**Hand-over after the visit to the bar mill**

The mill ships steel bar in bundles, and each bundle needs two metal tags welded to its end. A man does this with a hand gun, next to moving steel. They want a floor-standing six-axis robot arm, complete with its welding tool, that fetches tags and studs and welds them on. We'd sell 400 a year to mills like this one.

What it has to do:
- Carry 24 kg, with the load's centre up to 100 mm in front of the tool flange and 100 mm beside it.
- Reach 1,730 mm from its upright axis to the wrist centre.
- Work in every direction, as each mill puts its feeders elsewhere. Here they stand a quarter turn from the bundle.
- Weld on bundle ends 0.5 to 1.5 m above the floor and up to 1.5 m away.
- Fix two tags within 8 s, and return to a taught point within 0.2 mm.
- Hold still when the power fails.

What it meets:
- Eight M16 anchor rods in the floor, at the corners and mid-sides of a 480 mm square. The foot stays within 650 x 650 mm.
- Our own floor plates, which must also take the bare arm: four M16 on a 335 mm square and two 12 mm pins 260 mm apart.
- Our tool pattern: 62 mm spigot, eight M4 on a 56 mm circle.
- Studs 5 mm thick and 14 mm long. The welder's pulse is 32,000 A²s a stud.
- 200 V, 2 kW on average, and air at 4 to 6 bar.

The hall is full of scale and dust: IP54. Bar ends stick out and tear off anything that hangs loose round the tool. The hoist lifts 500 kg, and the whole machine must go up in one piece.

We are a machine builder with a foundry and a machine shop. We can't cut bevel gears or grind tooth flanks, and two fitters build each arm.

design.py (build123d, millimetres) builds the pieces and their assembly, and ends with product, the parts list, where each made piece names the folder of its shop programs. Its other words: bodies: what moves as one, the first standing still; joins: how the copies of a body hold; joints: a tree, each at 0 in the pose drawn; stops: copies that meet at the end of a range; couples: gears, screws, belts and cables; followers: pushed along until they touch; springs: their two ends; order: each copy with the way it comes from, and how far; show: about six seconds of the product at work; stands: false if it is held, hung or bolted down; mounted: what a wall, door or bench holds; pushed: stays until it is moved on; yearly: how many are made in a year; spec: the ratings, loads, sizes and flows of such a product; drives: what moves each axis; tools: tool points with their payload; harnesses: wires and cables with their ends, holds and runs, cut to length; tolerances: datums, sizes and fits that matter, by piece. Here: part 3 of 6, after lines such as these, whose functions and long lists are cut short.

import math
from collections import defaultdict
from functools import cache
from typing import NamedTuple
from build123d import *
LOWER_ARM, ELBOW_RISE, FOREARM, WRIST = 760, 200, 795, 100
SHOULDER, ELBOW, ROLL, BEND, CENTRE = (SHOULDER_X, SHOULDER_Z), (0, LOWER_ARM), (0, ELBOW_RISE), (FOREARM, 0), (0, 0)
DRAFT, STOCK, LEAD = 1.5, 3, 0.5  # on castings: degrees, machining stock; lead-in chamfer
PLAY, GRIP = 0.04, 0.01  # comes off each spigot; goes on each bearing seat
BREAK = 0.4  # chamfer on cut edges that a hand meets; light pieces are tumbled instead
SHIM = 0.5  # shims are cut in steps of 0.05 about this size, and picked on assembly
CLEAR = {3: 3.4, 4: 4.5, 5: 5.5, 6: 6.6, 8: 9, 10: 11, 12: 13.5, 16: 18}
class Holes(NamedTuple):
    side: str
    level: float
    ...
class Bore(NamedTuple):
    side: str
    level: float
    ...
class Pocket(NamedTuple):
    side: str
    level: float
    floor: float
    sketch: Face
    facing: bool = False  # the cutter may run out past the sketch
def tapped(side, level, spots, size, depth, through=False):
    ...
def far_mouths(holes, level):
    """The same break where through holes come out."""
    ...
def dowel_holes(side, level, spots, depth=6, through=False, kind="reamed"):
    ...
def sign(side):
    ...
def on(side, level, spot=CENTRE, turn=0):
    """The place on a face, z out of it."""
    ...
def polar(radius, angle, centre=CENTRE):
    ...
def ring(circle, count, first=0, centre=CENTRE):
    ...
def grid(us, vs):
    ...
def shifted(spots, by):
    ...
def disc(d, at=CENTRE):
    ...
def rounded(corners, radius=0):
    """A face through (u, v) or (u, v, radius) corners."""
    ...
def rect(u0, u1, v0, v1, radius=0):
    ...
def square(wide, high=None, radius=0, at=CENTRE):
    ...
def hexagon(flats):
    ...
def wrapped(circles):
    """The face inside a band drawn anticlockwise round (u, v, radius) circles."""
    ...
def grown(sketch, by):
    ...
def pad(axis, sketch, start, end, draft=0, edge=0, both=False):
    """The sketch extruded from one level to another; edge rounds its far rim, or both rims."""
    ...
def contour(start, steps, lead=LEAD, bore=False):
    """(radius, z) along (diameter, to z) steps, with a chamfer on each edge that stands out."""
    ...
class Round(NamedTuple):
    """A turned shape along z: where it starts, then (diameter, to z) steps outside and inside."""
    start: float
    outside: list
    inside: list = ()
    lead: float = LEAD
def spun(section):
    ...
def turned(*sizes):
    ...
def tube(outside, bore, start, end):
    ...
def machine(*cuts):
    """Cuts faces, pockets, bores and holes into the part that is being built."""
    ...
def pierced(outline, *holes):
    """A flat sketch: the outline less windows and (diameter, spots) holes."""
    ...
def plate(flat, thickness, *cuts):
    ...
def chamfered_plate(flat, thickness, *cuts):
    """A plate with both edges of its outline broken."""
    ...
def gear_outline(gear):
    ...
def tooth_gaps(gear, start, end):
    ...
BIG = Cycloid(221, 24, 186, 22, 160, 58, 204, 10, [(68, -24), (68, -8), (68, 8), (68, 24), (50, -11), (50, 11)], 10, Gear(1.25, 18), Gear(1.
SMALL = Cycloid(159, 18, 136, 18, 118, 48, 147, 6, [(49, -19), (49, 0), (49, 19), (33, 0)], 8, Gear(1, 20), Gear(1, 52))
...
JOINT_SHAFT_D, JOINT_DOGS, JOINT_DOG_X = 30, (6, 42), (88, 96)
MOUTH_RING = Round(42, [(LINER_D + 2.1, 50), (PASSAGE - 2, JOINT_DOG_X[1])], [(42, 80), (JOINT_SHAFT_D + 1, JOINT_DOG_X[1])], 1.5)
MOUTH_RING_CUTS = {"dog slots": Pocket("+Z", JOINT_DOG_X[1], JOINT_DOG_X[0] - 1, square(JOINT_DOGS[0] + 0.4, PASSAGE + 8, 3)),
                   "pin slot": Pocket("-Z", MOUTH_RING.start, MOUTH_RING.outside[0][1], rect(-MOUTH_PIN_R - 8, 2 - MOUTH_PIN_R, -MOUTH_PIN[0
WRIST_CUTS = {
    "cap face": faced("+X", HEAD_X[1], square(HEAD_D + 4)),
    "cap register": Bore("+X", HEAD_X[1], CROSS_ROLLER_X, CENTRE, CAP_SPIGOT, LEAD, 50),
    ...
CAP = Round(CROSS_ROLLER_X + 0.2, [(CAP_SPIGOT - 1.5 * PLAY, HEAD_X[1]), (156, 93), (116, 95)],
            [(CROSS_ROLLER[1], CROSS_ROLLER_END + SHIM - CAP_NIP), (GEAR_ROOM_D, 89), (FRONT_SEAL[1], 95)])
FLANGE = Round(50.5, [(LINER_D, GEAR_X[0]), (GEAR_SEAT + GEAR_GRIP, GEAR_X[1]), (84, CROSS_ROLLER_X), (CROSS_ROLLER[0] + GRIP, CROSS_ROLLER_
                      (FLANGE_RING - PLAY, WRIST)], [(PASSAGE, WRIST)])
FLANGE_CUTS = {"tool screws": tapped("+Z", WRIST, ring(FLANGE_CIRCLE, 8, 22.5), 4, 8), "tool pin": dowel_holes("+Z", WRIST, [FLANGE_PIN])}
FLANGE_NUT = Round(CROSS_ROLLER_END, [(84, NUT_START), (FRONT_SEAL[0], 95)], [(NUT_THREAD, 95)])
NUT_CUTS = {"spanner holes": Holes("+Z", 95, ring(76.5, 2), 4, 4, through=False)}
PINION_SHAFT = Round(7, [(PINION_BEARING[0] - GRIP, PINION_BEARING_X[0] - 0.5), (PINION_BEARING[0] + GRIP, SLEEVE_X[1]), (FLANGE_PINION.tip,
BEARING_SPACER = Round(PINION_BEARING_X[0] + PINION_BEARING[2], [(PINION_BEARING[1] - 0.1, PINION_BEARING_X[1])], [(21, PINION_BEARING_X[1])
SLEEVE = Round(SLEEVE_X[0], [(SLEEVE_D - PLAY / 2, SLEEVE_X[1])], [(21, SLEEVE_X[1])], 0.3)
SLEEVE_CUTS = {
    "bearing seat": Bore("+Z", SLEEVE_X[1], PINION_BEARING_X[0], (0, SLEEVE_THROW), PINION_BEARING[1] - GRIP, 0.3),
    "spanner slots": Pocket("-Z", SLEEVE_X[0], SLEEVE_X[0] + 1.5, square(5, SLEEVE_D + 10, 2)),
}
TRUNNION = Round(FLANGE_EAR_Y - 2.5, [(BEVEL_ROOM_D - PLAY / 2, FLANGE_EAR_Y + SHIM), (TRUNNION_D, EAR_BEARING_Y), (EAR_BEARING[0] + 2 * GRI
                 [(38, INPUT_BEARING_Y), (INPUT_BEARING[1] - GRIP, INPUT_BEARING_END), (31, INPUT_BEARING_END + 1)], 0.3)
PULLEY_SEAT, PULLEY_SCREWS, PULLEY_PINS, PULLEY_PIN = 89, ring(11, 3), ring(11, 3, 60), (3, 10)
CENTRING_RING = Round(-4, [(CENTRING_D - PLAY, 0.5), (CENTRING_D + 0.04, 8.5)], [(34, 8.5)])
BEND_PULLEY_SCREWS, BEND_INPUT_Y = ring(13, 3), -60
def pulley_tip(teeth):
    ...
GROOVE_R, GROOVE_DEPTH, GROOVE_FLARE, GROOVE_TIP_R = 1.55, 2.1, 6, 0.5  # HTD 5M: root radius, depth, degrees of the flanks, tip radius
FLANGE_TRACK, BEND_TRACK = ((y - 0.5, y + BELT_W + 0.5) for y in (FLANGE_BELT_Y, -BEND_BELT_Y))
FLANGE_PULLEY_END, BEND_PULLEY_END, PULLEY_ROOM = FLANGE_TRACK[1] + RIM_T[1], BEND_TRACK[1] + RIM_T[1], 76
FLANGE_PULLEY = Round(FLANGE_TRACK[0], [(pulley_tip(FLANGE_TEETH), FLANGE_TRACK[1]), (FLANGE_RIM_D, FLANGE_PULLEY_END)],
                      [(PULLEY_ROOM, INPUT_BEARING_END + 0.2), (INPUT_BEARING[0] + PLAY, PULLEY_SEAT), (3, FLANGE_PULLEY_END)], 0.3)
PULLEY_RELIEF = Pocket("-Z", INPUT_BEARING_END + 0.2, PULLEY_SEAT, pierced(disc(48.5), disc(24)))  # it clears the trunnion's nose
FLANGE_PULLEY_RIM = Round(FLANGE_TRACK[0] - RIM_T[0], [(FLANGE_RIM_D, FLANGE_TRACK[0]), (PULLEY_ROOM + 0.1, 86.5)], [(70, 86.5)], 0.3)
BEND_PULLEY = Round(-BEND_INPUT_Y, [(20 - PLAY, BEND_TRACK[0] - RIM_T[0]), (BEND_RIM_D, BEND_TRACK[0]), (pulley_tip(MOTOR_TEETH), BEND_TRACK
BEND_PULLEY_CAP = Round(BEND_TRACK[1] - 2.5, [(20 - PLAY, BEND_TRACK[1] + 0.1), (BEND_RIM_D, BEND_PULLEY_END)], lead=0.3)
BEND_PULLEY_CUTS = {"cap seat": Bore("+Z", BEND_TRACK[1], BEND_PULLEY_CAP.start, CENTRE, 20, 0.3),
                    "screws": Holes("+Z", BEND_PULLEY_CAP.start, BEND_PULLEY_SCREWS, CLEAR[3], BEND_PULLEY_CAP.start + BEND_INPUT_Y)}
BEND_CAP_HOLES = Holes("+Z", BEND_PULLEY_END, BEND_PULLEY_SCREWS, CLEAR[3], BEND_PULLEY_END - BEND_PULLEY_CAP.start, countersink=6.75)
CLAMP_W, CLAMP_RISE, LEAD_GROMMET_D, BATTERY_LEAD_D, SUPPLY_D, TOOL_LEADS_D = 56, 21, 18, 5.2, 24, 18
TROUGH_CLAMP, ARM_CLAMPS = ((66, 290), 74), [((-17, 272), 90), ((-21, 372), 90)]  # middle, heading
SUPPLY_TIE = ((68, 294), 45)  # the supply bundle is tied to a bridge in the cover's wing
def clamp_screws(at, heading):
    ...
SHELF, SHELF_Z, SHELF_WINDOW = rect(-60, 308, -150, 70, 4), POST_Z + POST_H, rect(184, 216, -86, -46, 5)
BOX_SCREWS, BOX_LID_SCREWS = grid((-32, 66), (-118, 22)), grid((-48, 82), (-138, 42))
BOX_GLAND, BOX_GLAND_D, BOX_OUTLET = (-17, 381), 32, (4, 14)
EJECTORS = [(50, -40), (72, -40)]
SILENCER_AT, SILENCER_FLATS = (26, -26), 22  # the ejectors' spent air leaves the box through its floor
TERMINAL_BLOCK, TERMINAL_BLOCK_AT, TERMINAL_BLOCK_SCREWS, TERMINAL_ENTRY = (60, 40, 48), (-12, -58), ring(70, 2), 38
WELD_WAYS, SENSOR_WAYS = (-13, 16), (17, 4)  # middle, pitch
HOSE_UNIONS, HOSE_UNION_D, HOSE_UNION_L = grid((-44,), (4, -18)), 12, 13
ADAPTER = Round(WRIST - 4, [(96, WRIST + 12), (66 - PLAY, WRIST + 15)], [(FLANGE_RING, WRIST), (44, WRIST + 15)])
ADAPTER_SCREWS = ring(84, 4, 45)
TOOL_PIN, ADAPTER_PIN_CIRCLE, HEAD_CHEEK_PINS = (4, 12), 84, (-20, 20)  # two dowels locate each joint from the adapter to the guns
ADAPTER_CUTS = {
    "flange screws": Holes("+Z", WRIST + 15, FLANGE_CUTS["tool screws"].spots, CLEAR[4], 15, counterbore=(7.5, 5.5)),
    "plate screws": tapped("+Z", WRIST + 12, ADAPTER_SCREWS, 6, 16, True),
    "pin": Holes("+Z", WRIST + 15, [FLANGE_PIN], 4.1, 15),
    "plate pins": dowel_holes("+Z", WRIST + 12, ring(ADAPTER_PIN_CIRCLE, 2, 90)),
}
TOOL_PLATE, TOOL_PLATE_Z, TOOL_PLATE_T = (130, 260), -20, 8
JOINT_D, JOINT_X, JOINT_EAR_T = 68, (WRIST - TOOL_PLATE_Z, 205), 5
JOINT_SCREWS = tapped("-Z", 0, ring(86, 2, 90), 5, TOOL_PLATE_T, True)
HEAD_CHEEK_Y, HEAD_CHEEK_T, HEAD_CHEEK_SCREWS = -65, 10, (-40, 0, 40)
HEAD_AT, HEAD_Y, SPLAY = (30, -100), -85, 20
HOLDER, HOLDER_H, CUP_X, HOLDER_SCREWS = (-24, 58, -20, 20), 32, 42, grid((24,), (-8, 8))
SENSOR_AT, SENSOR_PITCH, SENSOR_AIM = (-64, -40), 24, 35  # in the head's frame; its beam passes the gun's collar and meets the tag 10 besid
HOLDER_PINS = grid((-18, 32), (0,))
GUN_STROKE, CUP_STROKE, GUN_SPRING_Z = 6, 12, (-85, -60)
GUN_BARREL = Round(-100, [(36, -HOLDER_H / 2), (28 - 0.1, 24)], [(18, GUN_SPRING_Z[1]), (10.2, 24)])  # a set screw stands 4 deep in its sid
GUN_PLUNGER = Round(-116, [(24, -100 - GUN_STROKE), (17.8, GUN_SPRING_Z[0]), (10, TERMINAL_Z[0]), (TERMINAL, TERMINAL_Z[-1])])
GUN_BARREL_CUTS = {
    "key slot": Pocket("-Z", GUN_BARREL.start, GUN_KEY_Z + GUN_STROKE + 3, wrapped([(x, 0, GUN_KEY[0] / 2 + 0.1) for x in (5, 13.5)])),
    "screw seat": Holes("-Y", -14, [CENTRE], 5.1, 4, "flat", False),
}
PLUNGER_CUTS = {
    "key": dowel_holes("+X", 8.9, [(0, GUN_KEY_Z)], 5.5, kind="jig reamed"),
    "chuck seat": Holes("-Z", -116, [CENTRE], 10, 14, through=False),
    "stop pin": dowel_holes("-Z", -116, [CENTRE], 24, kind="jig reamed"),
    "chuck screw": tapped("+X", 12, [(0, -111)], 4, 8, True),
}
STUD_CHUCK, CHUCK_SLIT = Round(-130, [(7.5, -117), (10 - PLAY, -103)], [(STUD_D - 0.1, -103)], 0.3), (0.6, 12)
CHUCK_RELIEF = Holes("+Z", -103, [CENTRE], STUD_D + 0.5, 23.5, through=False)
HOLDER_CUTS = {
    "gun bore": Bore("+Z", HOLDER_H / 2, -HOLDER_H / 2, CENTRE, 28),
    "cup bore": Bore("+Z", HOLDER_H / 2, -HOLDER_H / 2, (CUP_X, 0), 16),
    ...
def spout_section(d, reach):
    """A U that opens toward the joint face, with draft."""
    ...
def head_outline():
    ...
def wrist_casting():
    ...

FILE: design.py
def make_wrist_body():
    with BuildPart() as part:
        add(wrist_casting())
        machine(*WRIST_CUTS.values())
    return part.part


# ================================================================ moulded
def glide_channel(inset, top):
    """The cable ring's room less so much all round, as a whole ring; at the walls a further 1 is left for the casting's scatter."""
    (inner, outer), side, floor = CABLE_RING, inset + 1, BASE_FLOOR + inset
    lean = (top - floor) * math.tan(math.radians(DRAFT))
    return spun(rounded([(inner + 4 + side - lean, top), (inner + 4 + side, floor, 18 - inset), (outer - 4 - side, floor, 20 - inset), (outer - 4 - side + lean, top)]))


def glide_arch():
    return pad("Z", rounded([CENTRE, polar(DRUM_D, GLIDE_END), polar(DRUM_D, -GLIDE_END)], 20), BASE_FLOOR, GLIDE_ARCH, 3.5, 8)


def make_loop_liner():
    with BuildPart() as part:
        add(glide_channel(0, GLIDE_TOP))
        add(glide_channel(GLIDE_T, GLIDE_TOP), mode=Mode.SUBTRACT)
        add(glide_arch(), mode=Mode.SUBTRACT)
        machine(Holes("-Z", BASE_FLOOR, GLIDE_SCREWS, CLEAR[5], GLIDE_T))
    return part.part


# ================================================================ plate and sheet
def pedestal_foot_flat():
    return pierced(square(PED_FOOT, radius=5), disc(60))


def make_pedestal_foot():
    return chamfered_plate(pedestal_foot_flat(), PED_T, ANCHOR_HOLES)


def make_pedestal_column():
    return plate(pierced(square(PED_COLUMN, radius=PED_CORNER), square(PED_COLUMN - 2 * PED_WALL, radius=PED_CORNER - PED_WALL)), PED_CLEAR)


def pedestal_rib_flat():
    return rounded([(0, 0), (PED_RIB[0], 0), (PED_RIB[0], PED_RIB[2]), (PED_RIB[1], PED_CLEAR), (0, PED_CLEAR)])


def make_pedestal_rib():
    return chamfered_plate(pedestal_rib_flat(), PED_T)


PED_TOP_CUTS = {"foot bolts": tapped("+Z", PED_T, FOOT_BOLTS, 16, PED_T, True), "foot pins": Holes("+Z", PED_T, FOOT_PINS, 12, PED_T, "reamed", countersink=13)}
PED_TOP_CUTS |= {f"{name}, from below": far_mouths(holes, 0) for name, holes in PED_TOP_CUTS.items()}


def pedestal_top_flat():
    return square(PED_TOP, radius=5)


def make_pedestal_top():
    return chamfered_plate(pedestal_top_flat(), PED_T, *PED_TOP_CUTS.values())


def inlet_screws(inlet):
    return shifted(grid((-INLET_SCREWS / 2, INLET_SCREWS / 2), (-inlet[1] / 2, inlet[1] / 2)), inlet[0])


def user_socket_screws(at):
    return shifted(grid(*[(-USER_SOCKET_PITCH / 2, USER_SOCKET_PITCH / 2)] * 2), at)


PANEL_CUTS = {
    "inlet screws": tapped("-Z", 0, inlet_screws(SIGNAL_INLET) + inlet_screws(POWER_INLET), 4, PANEL_T, True),
    "socket screws": tapped("-Z", 0, user_socket_screws(USER_INLET), 3, PANEL_T, True),
    "blank screws": tapped("-Z", 0, SMALL_BLANK_SCREWS + LARGE_BLANK_SCREWS, 4, PANEL_T, True),
    "earth screw": tapped("+Z", PANEL_T, [EARTH_STUD], 4, PANEL_T, True),
    "earth bar screws": tapped("+Z", PANEL_T, shifted(EARTH_BAR_SCREWS, EARTH_BAR_AT), 4, PANEL_T, True),
}
PANEL_OUTLINE = rect(-BOX_HALF, BOX_HALF, FOOT_RELIEF + 1, BOX_TOP, 4)


def panel_gasket_flat():
    return pierced(PANEL_OUTLINE, BOX_ROOM, (CLEAR[5], PANEL_SCREWS))


def make_panel_gasket():
    return plate(panel_gasket_flat(), GASKET_SHEET)


def panel_flat():
    windows = [square(INLET_WINDOW, pitch - 21, 2, at) for at, pitch in (SIGNAL_INLET, POWER_INLET)] + [SMALL_WINDOW, LARGE_WINDOW]
    return pierced(PANEL_OUTLINE, *windows, (CLEAR[5], PANEL_SCREWS),
                   (USER_SOCKET_D + 0.5, [USER_INLET]), (AIR_PORT_D + 0.5, [AIR_INLET]), (10.5, [GREASE_INLET]))


def make_connector_panel():
    return plate(panel_flat(), PANEL_T, *PANEL_CUTS.values())


def small_blank_flat():
    return pierced(SMALL_BLANK, (CLEAR[4], SMALL_BLANK_SCREWS))


def make_small_blanking_plate():
    return plate(small_blank_flat(), LID_T)


def large_blank_flat():
    return pierced(LARGE_BLANK, (CLEAR[4], LARGE_BLANK_SCREWS))


def make_large_blanking_plate():
    return plate(large_blank_flat(), LID_T)


def small_gasket_flat():
    return pierced(small_blank_flat(), SMALL_WINDOW)


def make_small_plate_gasket():
    return plate(small_gasket_flat(), GASKET_SHEET)


def large_gasket_flat():
    return pierced(large_blank_flat(), LARGE_WINDOW)


def make_large_plate_gasket():
    return plate(large_gasket_flat(), GASKET_SHEET)


CELL_X = 3.2
HOLDER_RIVETS = [(u * (CELL_X + x), u * y) for u in (-1, 1) for x, y in ((2.75, 6), (49.2, -6))]  # Keystone 2460 AA holders
STANDOFFS = shifted([(v, u) for u, v in BOARD_SCREWS], BOARD_AT)
CLINCH_HOLES = Holes("+Z", LID_T, STANDOFFS, 4.2, LID_T)


def battery_lid_flat():
    return pierced(grown(rect(*WELL, 6), -1), (CLEAR[5], WELL_SCREWS))


def make_battery_lid():
    return plate(battery_lid_flat(), LID_T, CLINCH_HOLES)


def lid_gasket_flat():
    return pierced(grown(rect(*WELL, 6), -1), WELL_ROOM, (CLEAR[5], WELL_SCREWS))


def make_lid_gasket():
    return plate(lid_gasket_flat(), GASKET_SHEET)


def make_battery_board():
    return plate(pierced(square(*BOARD), (3.2, BOARD_SCREWS), (2.6, HOLDER_RIVETS)), BOARD_T)


KEEPER_HOLES = Holes("+Z", KEEPER_T, KEEPER_SCREWS, CLEAR[6], KEEPER_T, countersink=13.5)


def stop_keeper_flat():
    return pierced(KEEPER, stop_sector(STOP_NOSE[0] + 2, STOP_NOSE[1] + STOP_TRAVEL + STOP_CRUSH + 0.5, 3))


def make_stop_keeper():
    return plate(stop_keeper_flat(), KEEPER_T, KEEPER_HOLES)


def trough_lid_outline():
    notch = [(35, -254), (35, -210), (100, -210), (100, -254)]  # for the conduit's clamp
    outer = rounded([(0, 136), (-127, 136, 30), (-224, 69, 128), (-224, -91, 168), (-123, -254, 6), *notch, (121, -254), (121, -100)], 2)
    return (outer & grown(TROUGH_SEAT, -1)).face()

def trough_lid_flat():
    return pierced(trough_lid_outline(), (CLEAR[5], TROUGH_LID_SCREWS + TROUGH_LEDGE_SCREWS), (DECK_GLAND[0] + 0.5, [DECK_GLAND_AT]))


def trough_gasket_flat():
    return pierced(trough_lid_outline(), (CLEAR[5], TROUGH_LID_SCREWS + TROUGH_LEDGE_SCREWS), (DECK_GLAND[0] + 13, [DECK_GLAND_AT]))


def make_trough_gasket():
    return plate(trough_gasket_flat(), FOAM_SHEET)


def make_trough_lid():
    return chamfered_plate(trough_lid_flat(), TROUGH_LID_T)


def trough_cover_flat():
    outline = rounded([(-116, 210), (112, 210), (119, 290), (44, 310, 20), (4, 285, 20), (-116, 285)], 4)
    return pierced(outline, (CLEAR[5], SIDE_COVER_SCREWS + clamp_screws(*TROUGH_CLAMP)))


def make_trough_cover():
    return plate(trough_cover_flat(), LID_T)


def arm_cover_flat():
    slots = [Pos(*SUPPLY_TIE[0]) * Rot(0, 0, SUPPLY_TIE[1]) * square(14, 4.5, 2, (0, v)) for v in (-9, 9)]
    return pierced(ARM_COVER, *slots, (CLEAR[6], ARM_COVER_SCREWS), (CLEAR[5], [spot for clamp in ARM_CLAMPS for spot in clamp_screws(*clamp)]))


def make_lower_arm_cover():
    return plate(arm_cover_flat(), PANEL_T)


USER_PLATE_CUTS = {"socket screws": tapped("-Z", 0, user_socket_screws(USER_OUTLET), 3, PANEL_T, True)}


def user_plate_flat():
    return pierced(USER_PLATE, (CLEAR[4], USER_PLATE_SCREWS), (USER_SOCKET_D + 0.5, [USER_OUTLET]), (AIR_PORT_D + 0.5, [AIR_OUTLET]), (LEAD_GROMMET_D, [ELBOW_GROMMET]))


def make_user_plate():
    return plate(user_plate_flat(), PANEL_T, *USER_PLATE_CUTS.values())


# Transport bracket, flat: u runs from the bend along the turret's back (+y), and the other way along the wing.
BRACKET_BEND_Y, BRACKET_ANGLE, BRACKET_R, BRACKET_K = -62, 25, 20, 0.43
BRACKET_BEND = math.radians(BRACKET_ANGLE) * (BRACKET_R + BRACKET_K * BRACKET_T)
BRACKET_WEB = [(0, 298, 0), (300, 298, 30), (392, 380, 20), (392, 474), (346, 474), (290, 372, 40), (250, 348, 30), (150, 348), (118, 380), (44, 380), (10, 340), (0, 340, 0)]
BRACKET_WING = [(0, 340, 0), (-194, 340, 40), (-222, 392, 40), (-262, 465), (-308, 465), (-308, 381, 20), (-250, 318, 30), (-156, 306, 3), (-156, 298, 3), (0, 298, 0)]
BRACKET_EYES, BRACKET_EYE_D, BRACKET_CORNER = ((366, 448), (-282, 440)), 22, 8
BRACKET_HINGE = Axis((0, 0, BRACKET_T + BRACKET_R), (0, 1, 0))


def bracket_holes():
    return (CLEAR[12], shifted(BRACKET_SCREWS, (-BRACKET_BEND_Y, 0))), (BRACKET_EYE_D, BRACKET_EYES[:1])


def transport_bracket_flat():
    wing = [(u - BRACKET_BEND, *rest) for u, *rest in BRACKET_WING[1:-1]]
    return pierced(rounded(BRACKET_WEB[1:-1] + wing, BRACKET_CORNER), *bracket_holes(), (BRACKET_EYE_D, shifted(BRACKET_EYES[1:], (-BRACKET_BEND, 0))))


def make_transport_bracket():
    with BuildPart() as part:
        extrude(pierced(rounded(BRACKET_WEB, BRACKET_CORNER), *bracket_holes()), BRACKET_T, dir=(0, 0, 1))
        revolve(Plane.YZ * rect(BRACKET_WEB[0][1], BRACKET_WEB[-1][1], 0, BRACKET_T), BRACKET_HINGE, BRACKET_ANGLE)
        add(plate(pierced(rounded(BRACKET_WING, BRACKET_CORNER), (BRACKET_EYE_D, BRACKET_EYES[1:])), BRACKET_T).rotate(BRACKET_HINGE, BRACKET_ANGLE))
        across = part.edges().filter_by(lambda edge: abs(edge.length - BRACKET_T) < 0.001)
        cut_faces = [face for face in part.faces() if sum(edge in across for edge in face.edges()) == 2]
        chamfer([edge for face in cut_faces for edge in face.edges() if edge not in across], BREAK)
    return part.part


def make_hose_bracket():
    (heel, back, tip), (low, high), t, r = HOSE_BRACKET_X, HOSE_BRACKET_Z, HOSE_BRACKET_T, HOSE_BRACKET_R
    with BuildPart() as part:
        add(pad("Y", rounded([(heel, low), (back + t, low, r + t), (back + t, high - t, r), (tip, high - t), (tip, high), (back, high, r + t), (back, low + t, r), (heel, low + t)]), *HOSE_BRACKET_Y))
        machine(Holes("-Z", low, HOSE_BRACKET_SCREWS, CLEAR[4], t), CLIP_SCREW)
    return part.part


MOTOR_PLATE_CUTS = {"motor screws": tapped("+Z", MOTOR_PLATE_T, MOTOR_400W.spots(), 5, MOTOR_PLATE_T, True)}


def motor_plate_flat():
    slots = [wrapped([(u - 2, v, 2.3), (u + 2, v, 2.3)]) for u, v in MOTOR_PLATE_SLOTS]  # they set the belt's tension
    return pierced(rect(*MOTOR_PLATE, 7), disc(MOTOR_400W.pilot + 0.3), *slots)


def make_motor_plate():
    return plate(motor_plate_flat(), MOTOR_PLATE_T, *MOTOR_PLATE_CUTS.values())


def cover_gasket_flat():
    return pierced(FOREARM_SIDE, forearm_outline(BELT_ROOM_TURNS, -1), (CLEAR[4], COVER_SCREWS))


def make_cover_gasket():
    return plate(cover_gasket_flat(), GASKET_SHEET)


def trunnion_shim_flat():
    return pierced(disc(TRUNNION_D), disc(BEVEL_ROOM_D + 0.4), (CLEAR[4], TRUNNION_SCREWS))


def make_trunnion_shim():
    return plate(trunnion_shim_flat(), SHIM)


def motor_shim_flat():
    return pierced(square(*ROLL_PLATE, 5), disc(PINION_WAY + 0.4), (CLEAR[5], ROLL_PLATE_SCREWS))


def make_motor_shim():
    return plate(motor_shim_flat(), SHIM)


def cap_shim_flat():
    return pierced(disc(CROSS_ROLLER[1] - 0.3), disc(GEAR_ROOM_D - 1))


def make_cap_shim():
    return plate(cap_shim_flat(), SHIM)


def shelf_flat():
    return pierced(SHELF, SHELF_WINDOW, (CLEAR[8], SHELF_POSTS), (BOX_GLAND_D + 14, [BOX_OUTLET]), (HOSE_UNION_D + 5, HOSE_UNIONS), (SILENCER_FLATS + 8, [SILENCER_AT]))


SHELF_CUTS = {
    "box screws": tapped("+Z", SHELF_T, BOX_SCREWS, 4, SHELF_T, True),
    "terminal screws": tapped("+Z", SHELF_T, shifted(TERMINAL_BLOCK_SCREWS, TERMINAL_BLOCK_AT), 4, SHELF_T, True),
    "ejector screws": tapped("+Z", SHELF_T, [(x, y + v) for x, y in EJECTORS for v in (-20, 20)], 3, SHELF_T, True),
}


def make_shelf():
    return chamfered_plate(shelf_flat(), SHELF_T, *SHELF_CUTS.values())


CHEEK_SPOTS, CHEEK_PIN_SPOTS = (grid(xs, (HEAD_CHEEK_Y + HEAD_CHEEK_T / 2, -HEAD_CHEEK_Y - HEAD_CHEEK_T / 2)) for xs in (HEAD_CHEEK_SCREWS, HEAD_CHEEK_PINS))


def tool_plate_flat():
    return pierced(square(*TOOL_PLATE, 4), disc(66.3), (CLEAR[6], ADAPTER_SCREWS + CHEEK_SPOTS))


TOOL_PLATE_PINS = dowel_holes("-Z", 0, ring(ADAPTER_PIN_CIRCLE, 2) + CHEEK_PIN_SPOTS, TOOL_PLATE_T, True)


def make_tool_plate():
    return plate(tool_plate_flat(), TOOL_PLATE_T, JOINT_SCREWS, TOOL_PLATE_PINS)


def splayed(spot):
    """From the head's frame into the cheek's."""
    return polar(math.hypot(*spot), math.degrees(math.atan2(spot[1], spot[0])) + SPLAY, HEAD_AT)


HEAD_CHEEK_CUTS = {
    "plate screws": tapped("+Y", TOOL_PLATE_Z, grid(HEAD_CHEEK_SCREWS, (HEAD_CHEEK_T / 2,)), 6, 14),
    "holder screws": Holes("+Z", HEAD_CHEEK_T, [splayed(spot) for spot in HOLDER_SCREWS], CLEAR[6], HEAD_CHEEK_T),
    "holder pins": dowel_holes("+Z", HEAD_CHEEK_T, [splayed(spot) for spot in HOLDER_PINS], HEAD_CHEEK_T, True),
    "plate pins": dowel_holes("+Y", TOOL_PLATE_Z, grid(HEAD_CHEEK_PINS, (HEAD_CHEEK_T / 2,)), kind="jig reamed"),
    "sensor screws": tapped("+Z", HEAD_CHEEK_T, [splayed(spot) for spot in ring(SENSOR_PITCH, 2, SENSOR_AIM, SENSOR_AT)], 4, HEAD_CHEEK_T, True),
}


def head_cheek_flat():
    corners = [(60, TOOL_PLATE_Z, 0), (-56, TOOL_PLATE_Z, 0), *map(splayed, [(-62, 10), (-62, -22), (-84, -22), (-84, -56), (-30, -56), (-24, -18), (38, -18), (38, 30)])]
    return rounded(corners, 6)


def make_head_cheek():
    return plate(head_cheek_flat(), HEAD_CHEEK_T, *HEAD_CHEEK_CUTS.values())


# ================================================================ milled pieces
def cover_cuts(side, thick):
    """A forearm cover lies on z = 0 and looks to that side."""
    inner, way = ("+Z" if side == "-Z" else "-Z"), sign(side)
    return {
        "belt room": Pocket(inner, 0, way * (thick - COVER_SKIN), COVER_ROOM),
        "screws": Holes(side, way * thick, COVER_SCREWS, CLEAR[4], thick, counterbore=(9, COVER_SUNK), countersink=9 + 2 * BREAK),
    }


def make_bend_belt_cover():
    with BuildPart() as part:
        add(pad("Z", FOREARM_SIDE, 0, BEND_COVER_T, edge=COVER_EDGE))
        machine(*cover_cuts("+Z", BEND_COVER_T).values())
    return part.part


def make_flange_belt_cover():
    with BuildPart() as part:
        add(pad("Z", FOREARM_SIDE, 0, -FLANGE_COVER_T, edge=COVER_EDGE))
        machine(*cover_cuts("-Z", FLANGE_COVER_T).values())
    return part.part


ROLL_PLATE_SPIGOT = (PINION_WAY - PLAY, 3)
ROLL_PLATE_CUTS = {
    "pilot bore": Bore("+Z", ROLL_PLATE_T + ROLL_PLATE_SPIGOT[1], 0, CENTRE, MOTOR_400W.pilot),
    "case screws": Holes("+Z", ROLL_PLATE_T, ROLL_PLATE_SCREWS, CLEAR[5], ROLL_PLATE_T),
    "motor screws": tapped("-Z", 0, MOTOR_400W.spots(), 5, ROLL_PLATE_T, True),
}


def make_roll_motor_plate():
    with BuildPart() as part:
        extrude(square(*ROLL_PLATE, 5), ROLL_PLATE_T)
        extrude(disc(ROLL_PLATE_SPIGOT[0]), ROLL_PLATE_T + ROLL_PLATE_SPIGOT[1])
        machine(*ROLL_PLATE_CUTS.values())
    return part.part


def make_swivel_stop():
    with BuildPart() as part:
        extrude(stop_sector(*STOP_FOOT, 6.5), STOP_FOOT_H)
        extrude(stop_sector(*STOP_NOSE, 3), STOP_Z[2] - STOP_Z[0])
    return part.part


def make_gun_holder():
    with BuildPart() as part:
        extrude(rect(*HOLDER, 6), HOLDER_H / 2, both=True)
        machine(*HOLDER_CUTS.values())
    return part.part


# ================================================================ turned pieces
def turned_part(shape, *cuts):
    with BuildPart() as part:
        add(turned(shape))
        machine(*cuts)
    return part.part


def keyway(motor):
    return rect(0, motor.shaft / 2 + motor.key / 2 - 0.2, -motor.key / 2, motor.key / 2)


KEY_RUN_OUT = Holes("+X", PINION_HUB[0][0] / 2, [(0, KEY_END)], 8, 9)  # the slotting tool ends its stroke in this hole


def input_pinion(unit):
    with BuildPart() as part:
        add(turned(pinion_blank(unit)))
        add(tooth_gaps(unit.pinion, *PINION_TEETH), mode=Mode.SUBTRACT)
        add(pad("Z", keyway(MOTOR_2KW), PINION_START, KEY_END), mode=Mode.SUBTRACT)
        machine(KEY_RUN_OUT)
    return part.part


def make_large_input_pinion():
    return input_pinion(BIG)


def make_small_input_pinion():
    return input_pinion(SMALL)


LINER_CUTS = {"screws": Holes("-Z", LINER.start, LINER_SCREWS, CLEAR[4], 4)}


def make_bore_liner():
    return turned_part(LINER, *LINER_CUTS.values())


def make_roll_shaft():
    return turned_part(ROLL_SHAFT, *ROLL_SHAFT_CUTS.values())


def make_centring_ring():
    return turned_part(CENTRING_RING)


TRUNNION_CUTS = {"screws": Holes("+Z", CHEEK_BOSS_Y, TRUNNION_SCREWS, CLEAR[4], CHEEK_BOSS_Y - FLANGE_EAR_Y)}


def make_trunnion():
    return turned_part(TRUNNION, *TRUNNION_CUTS.values())


def make_bearing_spacer():
    return turned_part(BEARING_SPACER)


def make_eccentric_sleeve():
    return turned_part(SLEEVE, *SLEEVE_CUTS.values())


def make_mouth_ring():
    return turned_part(MOUTH_RING, *MOUTH_RING_CUTS.values())


def make_tool_flange():
    return turned_part(FLANGE, *FLANGE_CUTS.values())


def make_flange_nut():
    return turned_part(FLANGE_NUT, *NUT_CUTS.values())


CAP_CUTS = {"screws": Holes("+Z", 93, CAP_SCREWS, CLEAR[5], 6, counterbore=(9.5, 3))}


def make_wrist_cap():
    with BuildPart() as part:
        add(turned(CAP))
        extrude(head_outline(), WRIST, mode=Mode.INTERSECT)
        machine(*CAP_CUTS.values())
    return part.part


def pulley_outline(teeth):
    tip, reach = pulley_tip(teeth) / 2, 4
    root = tip - GROOVE_DEPTH + GROOVE_R
    with BuildSketch() as outline:
        Circle(tip)
        with PolarLocations(0, teeth):
            add(wrapped([(root, 0, GROOVE_R), (root + reach, 0, GROOVE_R + reach * math.sin(math.radians(GROOVE_FLARE)))]), mode=Mode.SUBTRACT)
        fillet([v for v in outline.vertices() if math.hypot(v.X, v.Y) > tip - 0.01], GROOVE_TIP_R)
    return outline.face()


def belt_grooves(teeth, start, end):
    return pad("Z", pierced(disc(pulley_tip(teeth) + 2), pulley_outline(teeth)), start, end)


FLANGE_PULLEY_CUTS = {"screws": Holes("+Z", FLANGE_PULLEY_END, PULLEY_SCREWS, CLEAR[3], FLANGE_PULLEY_END - PULLEY_SEAT, countersink=6.75),
                      "pins": Holes("+Z", FLANGE_PULLEY_END, PULLEY_PINS, PULLEY_PIN[0], FLANGE_PULLEY_END - PULLEY_SEAT)}


def make_flange_pulley():
    with BuildPart() as part:
        add(turned(FLANGE_PULLEY))
        add(belt_grooves(FLANGE_TEETH, *FLANGE_TRACK), mode=Mode.SUBTRACT)
        machine(PULLEY_RELIEF, *FLANGE_PULLEY_CUTS.values())
    return part.part


def make_flange_pulley_rim():
    return turned_part(FLANGE_PULLEY_RIM)


def make_bend_pulley():
    with BuildPart() as part:
        add(turned(BEND_PULLEY))
        add(belt_grooves(MOTOR_TEETH, *BEND_TRACK), mode=Mode.SUBTRACT)
        machine(*BEND_PULLEY_CUTS.values())
    return part.part


def make_bend_pulley_cap():
    return turned_part(BEND_PULLEY_CAP, BEND_CAP_HOLES)


SHELF_POST = Round(0, [(20, POST_H)], [(CLEAR[8], POST_H)])


def make_shelf_post():
    return turned_part(SHELF_POST)


def make_tool_adapter():
    return turned_part(ADAPTER, *ADAPTER_CUTS.values())


def make_gun_barrel():
    return turned_part(GUN_BARREL, *GUN_BARREL_CUTS.values())


def make_gun_plunger():
    return turned_part(GUN_PLUNGER, *PLUNGER_CUTS.values())


def make_stud_chuck():
    with BuildPart() as part:
        add(turned(STUD_CHUCK))
        machine(CHUCK_RELIEF)
        for slit in (square(20, CHUCK_SLIT[0]), square(CHUCK_SLIT[0], 20)):
            add(pad("Z", slit, STUD_CHUCK.start, STUD_CHUCK.start + CHUCK_SLIT[1]), mode=Mode.SUBTRACT)
    return part.part


GUN_SPRING = {"wire": 1.6, "outer": 16, "active_coils": 6, "free_length": 38, "fitted_length": GUN_SPRING_Z[1] - GUN_SPRING_Z[0]}


def make_gun_spring():
    return tube(GUN_SPRING["outer"], GUN_SPRING["outer"] - 2 * GUN_SPRING["wire"], 0, GUN_SPRING["fitted_length"])


# ================================================================ bought units
def motor_section(motor, relief):
    """The square frame, its corners cut back so far from the flange screws."""
    half, near = motor.frame / 2, motor.spots()[0][0] - relief
    corner = [(half, near - 2, 2), (near, near, relief / 2), (near - 2, half, 2)]
    return rounded([(*polar(math.hypot(u, v), math.degrees(math.atan2(v, u)) + 90 * k), r) for k in range(4) for u, v, r in corner])


def make_stator(motor):
    with BuildPart() as part:
        extrude(square(motor.frame, radius=motor.frame / 6), -motor.flange_t)
        add(pad("Z", motor_section(motor, motor.screw + 1), -motor.flange_t, -motor.body))
        add(turned(0, [(motor.pilot - PLAY, motor.pilot_h)]))
        if motor.frame > 100:
            add(pad("X", square(28, at=(0, 20 - motor.body), radius=3), motor.frame / 2 - 1, BIG_SOCKET_X + 14, edge=2))
        elif motor.sealed:
            add(pad("X", disc(18, (ROLL_SOCKET_Y, ROLL_SOCKET_Z[0])), 24, ROLL_SOCKET_X))
        else:
            add(pad("Z", rect(motor.frame / 2 - 1, SMALL_SOCKET_X + 6, -16, 16, 1), SMALL_SOCKET_Z, SMALL_SOCKET_Z + 16))
        add(turned(-motor.body, [(motor.shaft + 0.1, 10 - motor.body), (motor.rotor + 1, -motor.flange_t - 4), (motor.shaft + 0.1, motor.pilot_h)], (), 0), mode=Mode.SUBTRACT)
        machine(Holes("+Z", 0, motor.spots(), CLEAR[motor.screw], motor.flange_t))
    return part.part


def shaft_thread(motor):
    return tapped("+Z", motor.shaft_l, [CENTRE], motor.key, 16)


def make_rotor(motor):
    back, brake = -motor.body, -motor.body - motor.brake
    steps = [(motor.frame / 2, brake - 6), (motor.shaft, back - 12), (motor.frame * 0.6, back - 7), (motor.shaft, back + 10.2), (motor.rotor, -motor.flange_t - 4.2), (motor.shaft, motor.shaft_l)]
    with BuildPart() as part:  # code disc, brake disc, magnets and keyed shaft
        add(turned(brake - 8, steps, (), 0.3))
        add(pad("Z", rect(0, motor.shaft / 2 + motor.key / 2 - 0.5, -motor.key / 2, motor.key / 2), 10, KEY_END - 1))
        machine(shaft_thread(motor))
    return part.part


def make_brake(motor):
    back = -motor.body
    with BuildPart() as part:
        add(pad("Z", square(96, radius=30) if motor.frame > 100 else motor_section(motor, motor.screw + 1), back, back - motor.brake, edge=1))
        add(turned(back - motor.brake, [(motor.shaft + 1, back - 12.2), (motor.frame * 0.6 + 2, back - 6.8), (motor.shaft + 1, back)], (), 0), mode=Mode.SUBTRACT)
    return part.part


def make_encoder(motor):
    back = -motor.body - motor.brake
    with BuildPart() as part:
        add(pad("Z", disc(min(84, motor.frame - 2)), back, back - motor.encoder, 2, 4))
        if motor.frame > 100:
            add(pad("X", square(28, 20, 3, (0, back - motor.encoder / 2)), 36, 70, edge=2))
        elif motor.sealed:
            add(pad("X", disc(15, (ROLL_SOCKET_Y, ROLL_SOCKET_Z[1])), 20, ROLL_SOCKET_X))
        add(pad("Z", disc(motor.frame / 2 + 2), back, back - 10), mode=Mode.SUBTRACT)
    return part.part


O_RING_CORD, O_RING_Z = 2, -7


def make_cycloid_case(unit):
    gears = unit.pinion.pitch + unit.crank.pitch + unit.crank.tip + 2
    with BuildPart() as part:
        add(turned(-unit.rear, [(unit.spigot - PLAY, 0), (unit.flange, unit.flange_t), (unit.spigot - 2, unit.face - 8)],
                   [(gears, 11 - unit.rear), (unit.output + 0.1, 0), (unit.output + 10.1, unit.face - 20), (unit.output + 0.1, unit.face - 8)]))
        add(tube(unit.flange, unit.spigot - 1.6 * O_RING_CORD, O_RING_Z - 1.4, O_RING_Z + 1.4), mode=Mode.SUBTRACT)
        machine(Holes("+Z", unit.flange_t, unit.case_spots(), CLEAR[unit.case_screw], unit.flange_t))
    return part.part


def carrier_threads(unit):
    return tapped("+Z", unit.face, unit.output_spots(), unit.output_screw, 2 * unit.output_screw)


def make_cycloid_carrier(unit):
    start = 11 - unit.rear
    with BuildPart() as part:
        add(turned(start, [(unit.output - PLAY, 0.05), (unit.output + 10, unit.face - 20.05), (unit.output - PLAY, unit.face)], [(30, unit.face)]))
        with Locations(unit.crank_spots()):
            add(turned(start, [(CRANK_PIN + 0.1, 2), (CRANK_PIN + 6.1, 22), (CRANK_PIN + 0.1, 34)], (), 0), mode=Mode.SUBTRACT)
        machine(carrier_threads(unit))
    return part.part


def make_cycloid_crank(unit):
    with BuildPart() as part:
        add(pad("Z", gear_outline(unit.crank), 1 - unit.rear, 1 - unit.rear + CRANK_GEAR_W))
        add(turned(0.5 - unit.rear, [(CRANK_PIN, 2.1), (CRANK_PIN + 6, 21.9), (CRANK_PIN, 33)], (), 0))
    return part.part


def make_o_ring(unit):
    with BuildPart() as part:
        Torus(unit.spigot / 2 - 0.3 * O_RING_CORD, O_RING_CORD / 2)
    return part.part


def make_roll_reducer_case():
    shape = Round(ROLL_FLANGE_X - 3.5, [(110 - PLAY, ROLL_FLANGE_X), (BARREL_D, BARREL_X[0]), (ROLL_CASE_D - PLAY, ROLL_CASE_END)], [(84, 134), (68, 141), (108, 160), (120, 172), (108, ROLL_CASE_END)])
    return turned_part(shape, Holes("-Z", ROLL_FLANGE_X, ROLL_CASE_SCREWS, CLEAR[6], 10))


ROLL_OUTPUT_THREADS = tapped("+Z", ROLL_OUTPUT, ROLL_OUTPUT_SCREWS, 6, 12)


def make_roll_flexspline():
    return turned_part(Round(142, [(104, 160.05), (119.9, 171.95), (107.9, ROLL_OUTPUT)], [(101, 158), (68, ROLL_OUTPUT - 3.5), (78, ROLL_OUTPUT)]), ROLL_OUTPUT_THREADS)

def make_roll_wave_generator():
    return turned(102, [(ROLL_INPUT_D, ROLL_WHEEL_X), (72, 126), (67.9, 141.1), (100.9, 157.9), (67.9, 179)], [(LINER_D + 6, 179)])


def make_bend_reducer_case():
    shape = Round(31, [(60, -BEND_SEAT), (BEND_CASE_D - PLAY, 55)], [(20, 40), (84, 44), (90, 52), (84, 55)])
    return turned_part(shape, Holes("+Z", 55, BEND_CASE_SCREWS, CLEAR[4], 17))


BEND_OUTPUT_THREADS, BEND_INPUT_THREADS = tapped("+Z", -BEND_FACE, BEND_OUTPUT_SCREWS, 4, 9), tapped("+Z", -BEND_INPUT_Y, BEND_PULLEY_SCREWS, 3, 8)


def make_bend_circular_spline():
    return turned_part(Round(41, [(83.9, 44.05), (89.9, 51.95), (83.9, -BEND_FACE)], [(62, 54), (28, 57.8), (CENTRING_D, -BEND_FACE)]), BEND_OUTPUT_THREADS)


def make_bend_wave_generator():
    return turned_part(Round(32, [(19.9, 40.1), (61.9, 53.9), (27.9, 61.8)]), Bore("+Z", 61.8, -BEND_INPUT_Y, CENTRE, 20, 0.3), BEND_INPUT_THREADS)


def make_bevel_gear(gear, mate, width, hub, *cuts):
    """Bevel gear, its apex at the origin. hub: (diameter, to z) steps."""
    cone, length, m = math.atan2(gear.teeth, mate.teeth), math.hypot(gear.pitch, mate.pitch) / 2, gear.module
    spur = gear._replace(teeth=gear.teeth / math.cos(cone))

    def heel(height, across=0):
        return Vector(length * math.sin(cone) + height * math.cos(cone), across, length * math.cos(cone) - height * math.sin(cone))
    toe = 1 - width / length
    rim = [heel(-1.8 * m) * toe, heel(0.9 * m) * toe, heel(0.9 * m), heel(-2.5 * m)]
    flank = [(spur.root / 2, spur.flank()[0][1])] * (spur.flank()[0][0] > spur.root / 2 + 0.05) + spur.flank()
    side = [polar(r, 180 / spur.teeth - a) for r, a in flank]
    gap = [heel(u - spur.pitch / 2, v) for u, v in side] + [heel(1.5 * m)] + [heel(u - spur.pitch / 2, -v) for u, v in side[::-1]]
    space = Solid.make_loft([Wire.make_polygon([p * f for p in gap]) for f in (toe - 0.03, 1.03)], True)
    with BuildPart() as part:
        add(spun(rounded([(0, rim[0].Z), *[(p.X, p.Z) for p in rim], (0, rim[-1].Z)])))
        add([Rot(0, 0, 360 * (k + 0.5) / gear.teeth) * space for k in range(gear.teeth)], mode=Mode.SUBTRACT)
        add(turned(rim[-1].Z, hub, (), 0))
        machine(*cuts)
    return part.part


ROLL_WHEEL_SCREW, PULLEY_SCREW = tapped("-X", -40, [(0, 26)], 5, 9, True), tapped("-X", -13, [(0, 14.5)], 4, 7, True)
ROLL_SHAFT_END = -ROLL_MOTOR_Y - MOTOR_400W.shaft_l  # the pinion's web is drawn against the motor's shaft here
ROLL_PINION_SCREW = Holes("-Z", ROLL_SHAFT_END - 5, [CENTRE], CLEAR[5], 6, countersink=11.2)


def make_roll_bevel_pinion():
    with BuildPart() as part:
        add(make_bevel_gear(*ROLL_BEVELS, ROLL_BEVEL_W, [(26, 58)]))
        add(turned(ROLL_PINION_SCREW.level, [(18, ROLL_SHAFT_END + 4)]))
        add(tube(19, 0, ROLL_SHAFT_END + 3, ROLL_SHAFT_END + 5.5), mode=Mode.SUBTRACT)  # run-out of the keyway
        machine(Bore("+Z", 58, ROLL_SHAFT_END, CENTRE, MOTOR_400W.shaft), Pocket("+Z", 58, ROLL_SHAFT_END + 5, keyway(MOTOR_400W)), ROLL_PINION_SCREW)
    return part.part


def make_roll_bevel_wheel():
    back = ROLL_WHEEL_X - SHIM - ROLL_MOTOR_X
    return make_bevel_gear(*ROLL_BEVELS[::-1], ROLL_BEVEL_W, [(80, back)], Bore("+Z", back, 0, CENTRE, ROLL_INPUT_D - 4 * GRIP), ROLL_WHEEL_SCREW)


PINION_END_THREADS = tapped("+Z", PULLEY_SEAT - PINION_Y, PULLEY_SCREWS, 3, 8)


def make_wrist_bevel_pinion():
    return make_bevel_gear(*WRIST_BEVELS, WRIST_BEVEL_W, [(20, INPUT_BEARING_Y - PINION_Y), (INPUT_BEARING[0] + GRIP, PINION_END_THREADS.level)], PINION_END_THREADS,
                           Holes("+Z", PINION_END_THREADS.level, PULLEY_PINS, PULLEY_PIN[0], 7, through=False))


def make_wrist_bevel_wheel():
    (pin, hub), back = GEAR_PIN, PINION_BEARING_X[0]
    return make_bevel_gear(*WRIST_BEVELS[::-1], WRIST_BEVEL_W, [(hub, 21), (15, back)], Bore("+Z", back, 0, CENTRE, PINION_BEARING[0], 0.3), Holes("+X", hub / 2, [(0, GEAR_PIN_X)], pin, hub))


def make_flange_pinion_shaft():
    with BuildPart() as part:
        add(turned(PINION_SHAFT))
        add(tooth_gaps(FLANGE_PINION, SLEEVE_X[1], GEAR_X[1]), mode=Mode.SUBTRACT)
        machine(Holes("+X", PINION_BEARING[0] / 2, [(0, GEAR_PIN_X)], GEAR_PIN[0], PINION_BEARING[0]))
    return part.part


def make_flange_gear():
    with BuildPart() as part:
        add(turned(GEAR_X[0], [(FLANGE_GEAR.tip, GEAR_X[1])], [(GEAR_SEAT, GEAR_X[1])]))
        add(tooth_gaps(FLANGE_GEAR, *GEAR_X), mode=Mode.SUBTRACT)
    return part.part


def make_motor_pulley():
    with BuildPart() as part:
        add(turned(10, [(26, 19), (32, 20), (pulley_tip(MOTOR_TEETH), 30), (32, 30.6)], [(MOTOR_400W.shaft, 30.6)], 0))
        add(belt_grooves(MOTOR_TEETH, 20, 30), mode=Mode.SUBTRACT)
        extrude(keyway(MOTOR_400W), 31, mode=Mode.SUBTRACT)
        machine(PULLEY_SCREW)
    return part.part


def make_belt(motor, teeth):  # without its teeth
    inner, outer = (wrapped([(*motor, pulley_tip(MOTOR_TEETH) / 2 + t), (*BEND, pulley_tip(teeth) / 2 + t)]) for t in (0, BELT_T))
    return plate(pierced(outer, inner), BELT_W)


RACE = 1.9


def make_inner_ring(size):
    bore, outside, wide = size
    land = bore + 0.32 * (outside - bore)
    return turned(0, [(land, 0.3 * wide), (land + RACE, 0.7 * wide), (land, wide)], [(bore, wide)], 0.2)


def make_outer_ring(size):
    bore, outside, wide = size
    land, lip = (bore + f * (outside - bore) + 0.06 for f in (0.32, 0.68))
    return turned(0, [(outside, wide)], [(lip, 0.3), (land, 0.3 * wide - 0.02), (land + RACE, 0.7 * wide + 0.02), (land, wide - 0.3), (lip, wide)], 0.1)


def make_lip_seal(size):  # drawn as fitted, without the oversize of its case and the undersize of its lip
    bore, outside, wide = (size[0] / 2, size[1] / 2, size[2])
    return spun(rounded([(bore + 1, wide), (bore, 1.5), (bore, 1), (bore + 2, 0.5), (bore + 2.5, wide - 1.5), (outside - 1.5, wide - 1.5), (outside - 1.5, 0), (outside, 0), (outside, wide)]))


def make_stop_buffer():
    x, y, high = BUFFER[0] / 2, BUFFER[1] / 2, BUFFER[2]
    with BuildPart() as part:
        extrude(square(*BUFFER[:2], 2), high)
        add(pad("Z", rounded([(-x, -y), (x, -y), (x + BUFFER_WEDGE, y), (-x - BUFFER_WEDGE, y)], 1.5), BUFFER_SUNK + 4, high))
        machine(Holes("+Z", high, ring(BUFFER_PITCH, 2), CLEAR[10], high, counterbore=(17, high - BUFFER_GRIP)))
    return part.part


def make_inlet(pitch):
    with BuildPart() as part:
        extrude(square(INLET_W, pitch + 10, 5), 4)
        add(pad("Z", square(INLET_W - 1, pitch - 10, 5), 4, 29, edge=1))
        add(pad("Z", square(INLET_W + 8, 12, 2), 14, 22))  # latch pivots
        extrude(square(INLET_WINDOW - 1, pitch - 26, 2), -14)
        add(pad("Z", square(INLET_WINDOW, pitch - 18, 2), 29, 17), mode=Mode.SUBTRACT)
        machine(Holes("+Z", 4, inlet_screws((CENTRE, pitch)), CLEAR[4], 4))
    return part.part


def make_user_socket():
    with BuildPart() as part:
        extrude(square(38, radius=4), 3)
        add(turned(-12, [(USER_SOCKET_D, 3), (30, 10), (33, 22)]))
        machine(Holes("+Z", 3, user_socket_screws(CENTRE), CLEAR[3], 3))
    return part.part


def make_bulkhead(thread, flats):
    with BuildPart() as part:
        extrude(hexagon(flats), 0.6 * thread)
        add(turned(-14, [(thread, 0)]))
        add(pad("Z", hexagon(0.4 * thread), 0.6 * thread, 0.3 * thread), mode=Mode.SUBTRACT)
    return part.part


def make_air_port():
    with BuildPart() as part:
        add(make_bulkhead(AIR_PORT_D, 24))
        add(turned(-14, [(5, 1), (AIR_THREAD[0], 12)], (), 0), mode=Mode.SUBTRACT)
    return part.part


def make_air_plug():
    with BuildPart() as part:
        add(turned(4, [(AIR_THREAD[0], 12), (21, 15)]))
        add(pad("Z", hexagon(8), 15, 9), mode=Mode.SUBTRACT)
    return part.part


def make_nut(thread, flats, high=4):
    return plate(pierced(hexagon(flats), disc(thread)), high)


def make_grease_plug():
    with BuildPart() as part:
        add(turned(-8, [(PLUG, 0), (14, 3)]))
        add(pad("Z", hexagon(5), 3, -2), mode=Mode.SUBTRACT)
    return part.part


def make_grease_elbow():
    with BuildPart() as part:
        add(turned(-8, [(PLUG, 0), (12, 24)]))
        extrude(hexagon(14), 6)
        add(pad("X", disc(13, (0, 16)), 0, 20))
        machine(Holes("-Z", -8, [CENTRE], 5, 25, through=False), Holes("+X", 20, [(0, 16)], 6, 20, through=False))
    return part.part


def make_grommet(hole, wall, bore):
    return turned(-wall - 2, [(hole + 3, -wall), (hole, 0), (hole + 5, 2)], [(bore, 2)])


def make_sealing_cap(bore, wide):
    return turned_part(Round(0, [(bore + 0.2, wide)]), Bore("-Z", 0, wide - 2, CENTRE, bore - 4))


def make_blanking_plug():
    return turned(-5, [(CLEAR[6] + 0.8, 0), (9, 1)])


BOARD_THREAD = Holes("+Z", BOARD_STANDOFF, [CENTRE], 3, 5.5, "flat", False)


def make_board_standoff():
    return turned_part(Round(0, [(4.2, BOARD_STANDOFF)], lead=0), BOARD_THREAD)  # its clinching head, flush in the lid, is left out


def make_conduit_grommet():  # squeezed by 0.5 a side; its slit and inner ribs are left out
    flat = SIDE_FACE - SPOUT_Y + 0.5
    with BuildPart() as part:
        add(pad("Z", spout_section(SPOUT_BORE + 1, flat), *SPOUT_GROMMET))
        add(pad("Z", spout_section(SPOUT_GROOVE, flat), *SPOUT_COLLAR))
        add(pad("Z", disc(CONDUIT_D - 1), *SPOUT_GROMMET), mode=Mode.SUBTRACT)
    return part.part


def make_sealing_bush():
    return turned(-9, [(14.1, 0), (18, 3)], [(8, 1.5), (BATTERY_LEAD_D, 3)])  # squeezed in its hole; the lip is drawn stretched over the lead


CLAMP_THREADS = tapped("-Z", 0, clamp_screws(CENTRE, 90), 5, 12)


def make_conduit_clamp():
    with BuildPart() as part:
        add(pad("Y", rounded([(-CLAMP_W / 2, 0, 0), (CLAMP_W / 2, 0, 0), (CLAMP_W / 2, 2 * CLAMP_RISE), (-CLAMP_W / 2, 2 * CLAMP_RISE)], 14), -9, 9))
        add(pad("Y", disc(CONDUIT_D, (0, CLAMP_RISE)), -9, 9), mode=Mode.SUBTRACT)
        machine(CLAMP_THREADS)
    return part.part


def make_tie_mount():
    with BuildPart() as part:
        extrude(rect(-6, 18, -7, 7, 2), 2)
        add(pad("X", pierced(rect(-7, 7, 1, 8), rect(-4, 4, 2, 5.5)), 6, 16))
        machine(Holes("+Z", 2, [CENTRE], CLEAR[4], 2))
    return part.part


def make_loop_clamp():  # both halves and the cover plate are drawn as one
    long, wide, high = LOOP_CLAMP
    with BuildPart() as part:
        extrude(square(long, wide, 5), high + LOOP_CLAMP_PLATE)
        add(on("+Y", -wide / 2, (0, high / 2)) * spun(rounded([(0, 0), *contour(0, [(LOOP_D, wide)], 1.5, True), (0, wide)])), mode=Mode.SUBTRACT)
        machine(Holes("-Z", 0, ring(LOOP_CLAMP_PITCH, 2), CLEAR[6], high + LOOP_CLAMP_PLATE))
    return part.part


def make_lead_clip():
    with BuildPart() as part:
        extrude(rect(-CLIP_W / 2, CLIP_W / 2, CLIP_EYE[0], 10, 3), CLIP_T)
        add(pad("X", disc(CLIP_D + 2 * CLIP_T + 1, CLIP_EYE), -CLIP_W / 2 - 1, CLIP_W / 2 + 1, edge=1, both=True))
        add(pad("X", disc(CLIP_D, CLIP_EYE), -CLIP_W, CLIP_W), mode=Mode.SUBTRACT)
        machine(Holes("-Z", 0, [CENTRE], CLEAR[6], CLIP_T))
    return part.part


def make_entry_grommet():  # squeezed by 0.5 a side; its slit is left out
    half, wall = ENTRY_W / 2, TROUGH_WALL / 2 + 1.5
    with BuildPart() as part:
        add(pad("X", rect(-half - 0.5, half + 0.5, -half - 0.5, half), -wall, wall))
        add([pad("X", rect(-half - 3, half + 3, -half - 3, half, 1), way * wall, way * (wall + 2.5)) for way in (-1, 1)])
        add(pad("X", disc(ENTRY_D), -half, half), mode=Mode.SUBTRACT)
    return part.part


def make_swivel_seal():  # drawn as fitted, stretched on its seat and its lip bent by the skirt
    seat, rim, high = SWIVEL_SEAL[0] / 2 - 0.5, SWIVEL_SEAL[1] / 2, SWIVEL_SEAL[2]
    return spun(rounded([(seat, 0), (rim, 0), (rim, 3.4), (seat + 2, 3.4), (rim, high - 1), (rim - 0.5, high), (seat, 4)]))


def make_swivel_buffer():
    return plate(stop_sector(*SWIVEL_BUFFER, 6.5), STOP_FOOT_H - 1)


def make_earth_bar():
    ways = [(EARTH_PITCH * (k - (EARTH_WAYS - 1) / 2), EARTH_BAR[2] / 2) for k in range(EARTH_WAYS)]
    with BuildPart() as part:
        extrude(square(*EARTH_BAR[:2], 1), EARTH_BAR[2])
        add([pad("Y", disc(6, spot), 0, -EARTH_BAR[1] / 2 - 4, edge=1) for spot in ways])  # a clamping screw for each wire
        machine(Holes("-Z", 0, EARTH_BAR_SCREWS, CLEAR[4], EARTH_BAR[2]))
    return part.part


def make_terminal_block():
    wide, long, high = TERMINAL_BLOCK
    with BuildPart() as part:
        extrude(square(wide + 20, 16, 3), 4)
        add(pad("Z", square(wide, long, 3), 0, high, edge=2))
        machine(Holes("-Z", 0, TERMINAL_BLOCK_SCREWS, CLEAR[4], 4))
        for (middle, pitch), count in ((WELD_WAYS, 2), (SENSOR_WAYS, 6)):  # wells over the clamping screws
            machine(Holes("+Z", high, grid([middle + pitch * (k - (count - 1) / 2) for k in range(count)], (-10, 10)), 0.6 * pitch, 4, "flat", False))
    return part.part


def make_hose_union():
    with BuildPart() as part:
        add(turned(-HOSE_UNION_L, [(HOSE_UNION_D, 0), (10, HOSE_UNION_L)]))
        extrude(hexagon(14), 4)
        extrude(disc(2.5), HOSE_UNION_L, both=True, mode=Mode.SUBTRACT)
    return part.part


def make_rotary_joint_housing():
    (face, back), ears = JOINT_X, [spot[::-1] for spot in JOINT_SCREWS.spots]
    with BuildPart() as part:
        add(turned(face - 4, [(66, face), (JOINT_D, back)], (), 1))
        add(pad("Z", wrapped([(*spot, 8) for spot in ears]), face, face + JOINT_EAR_T))
        add(turned(face - 4, [(JOINT_SHAFT_D + 0.1, face + 6), (40.1, back - 8)], (), 0), mode=Mode.SUBTRACT)
        machine(Holes("-Z", face, ears, CLEAR[5], JOINT_EAR_T))
    return part.part
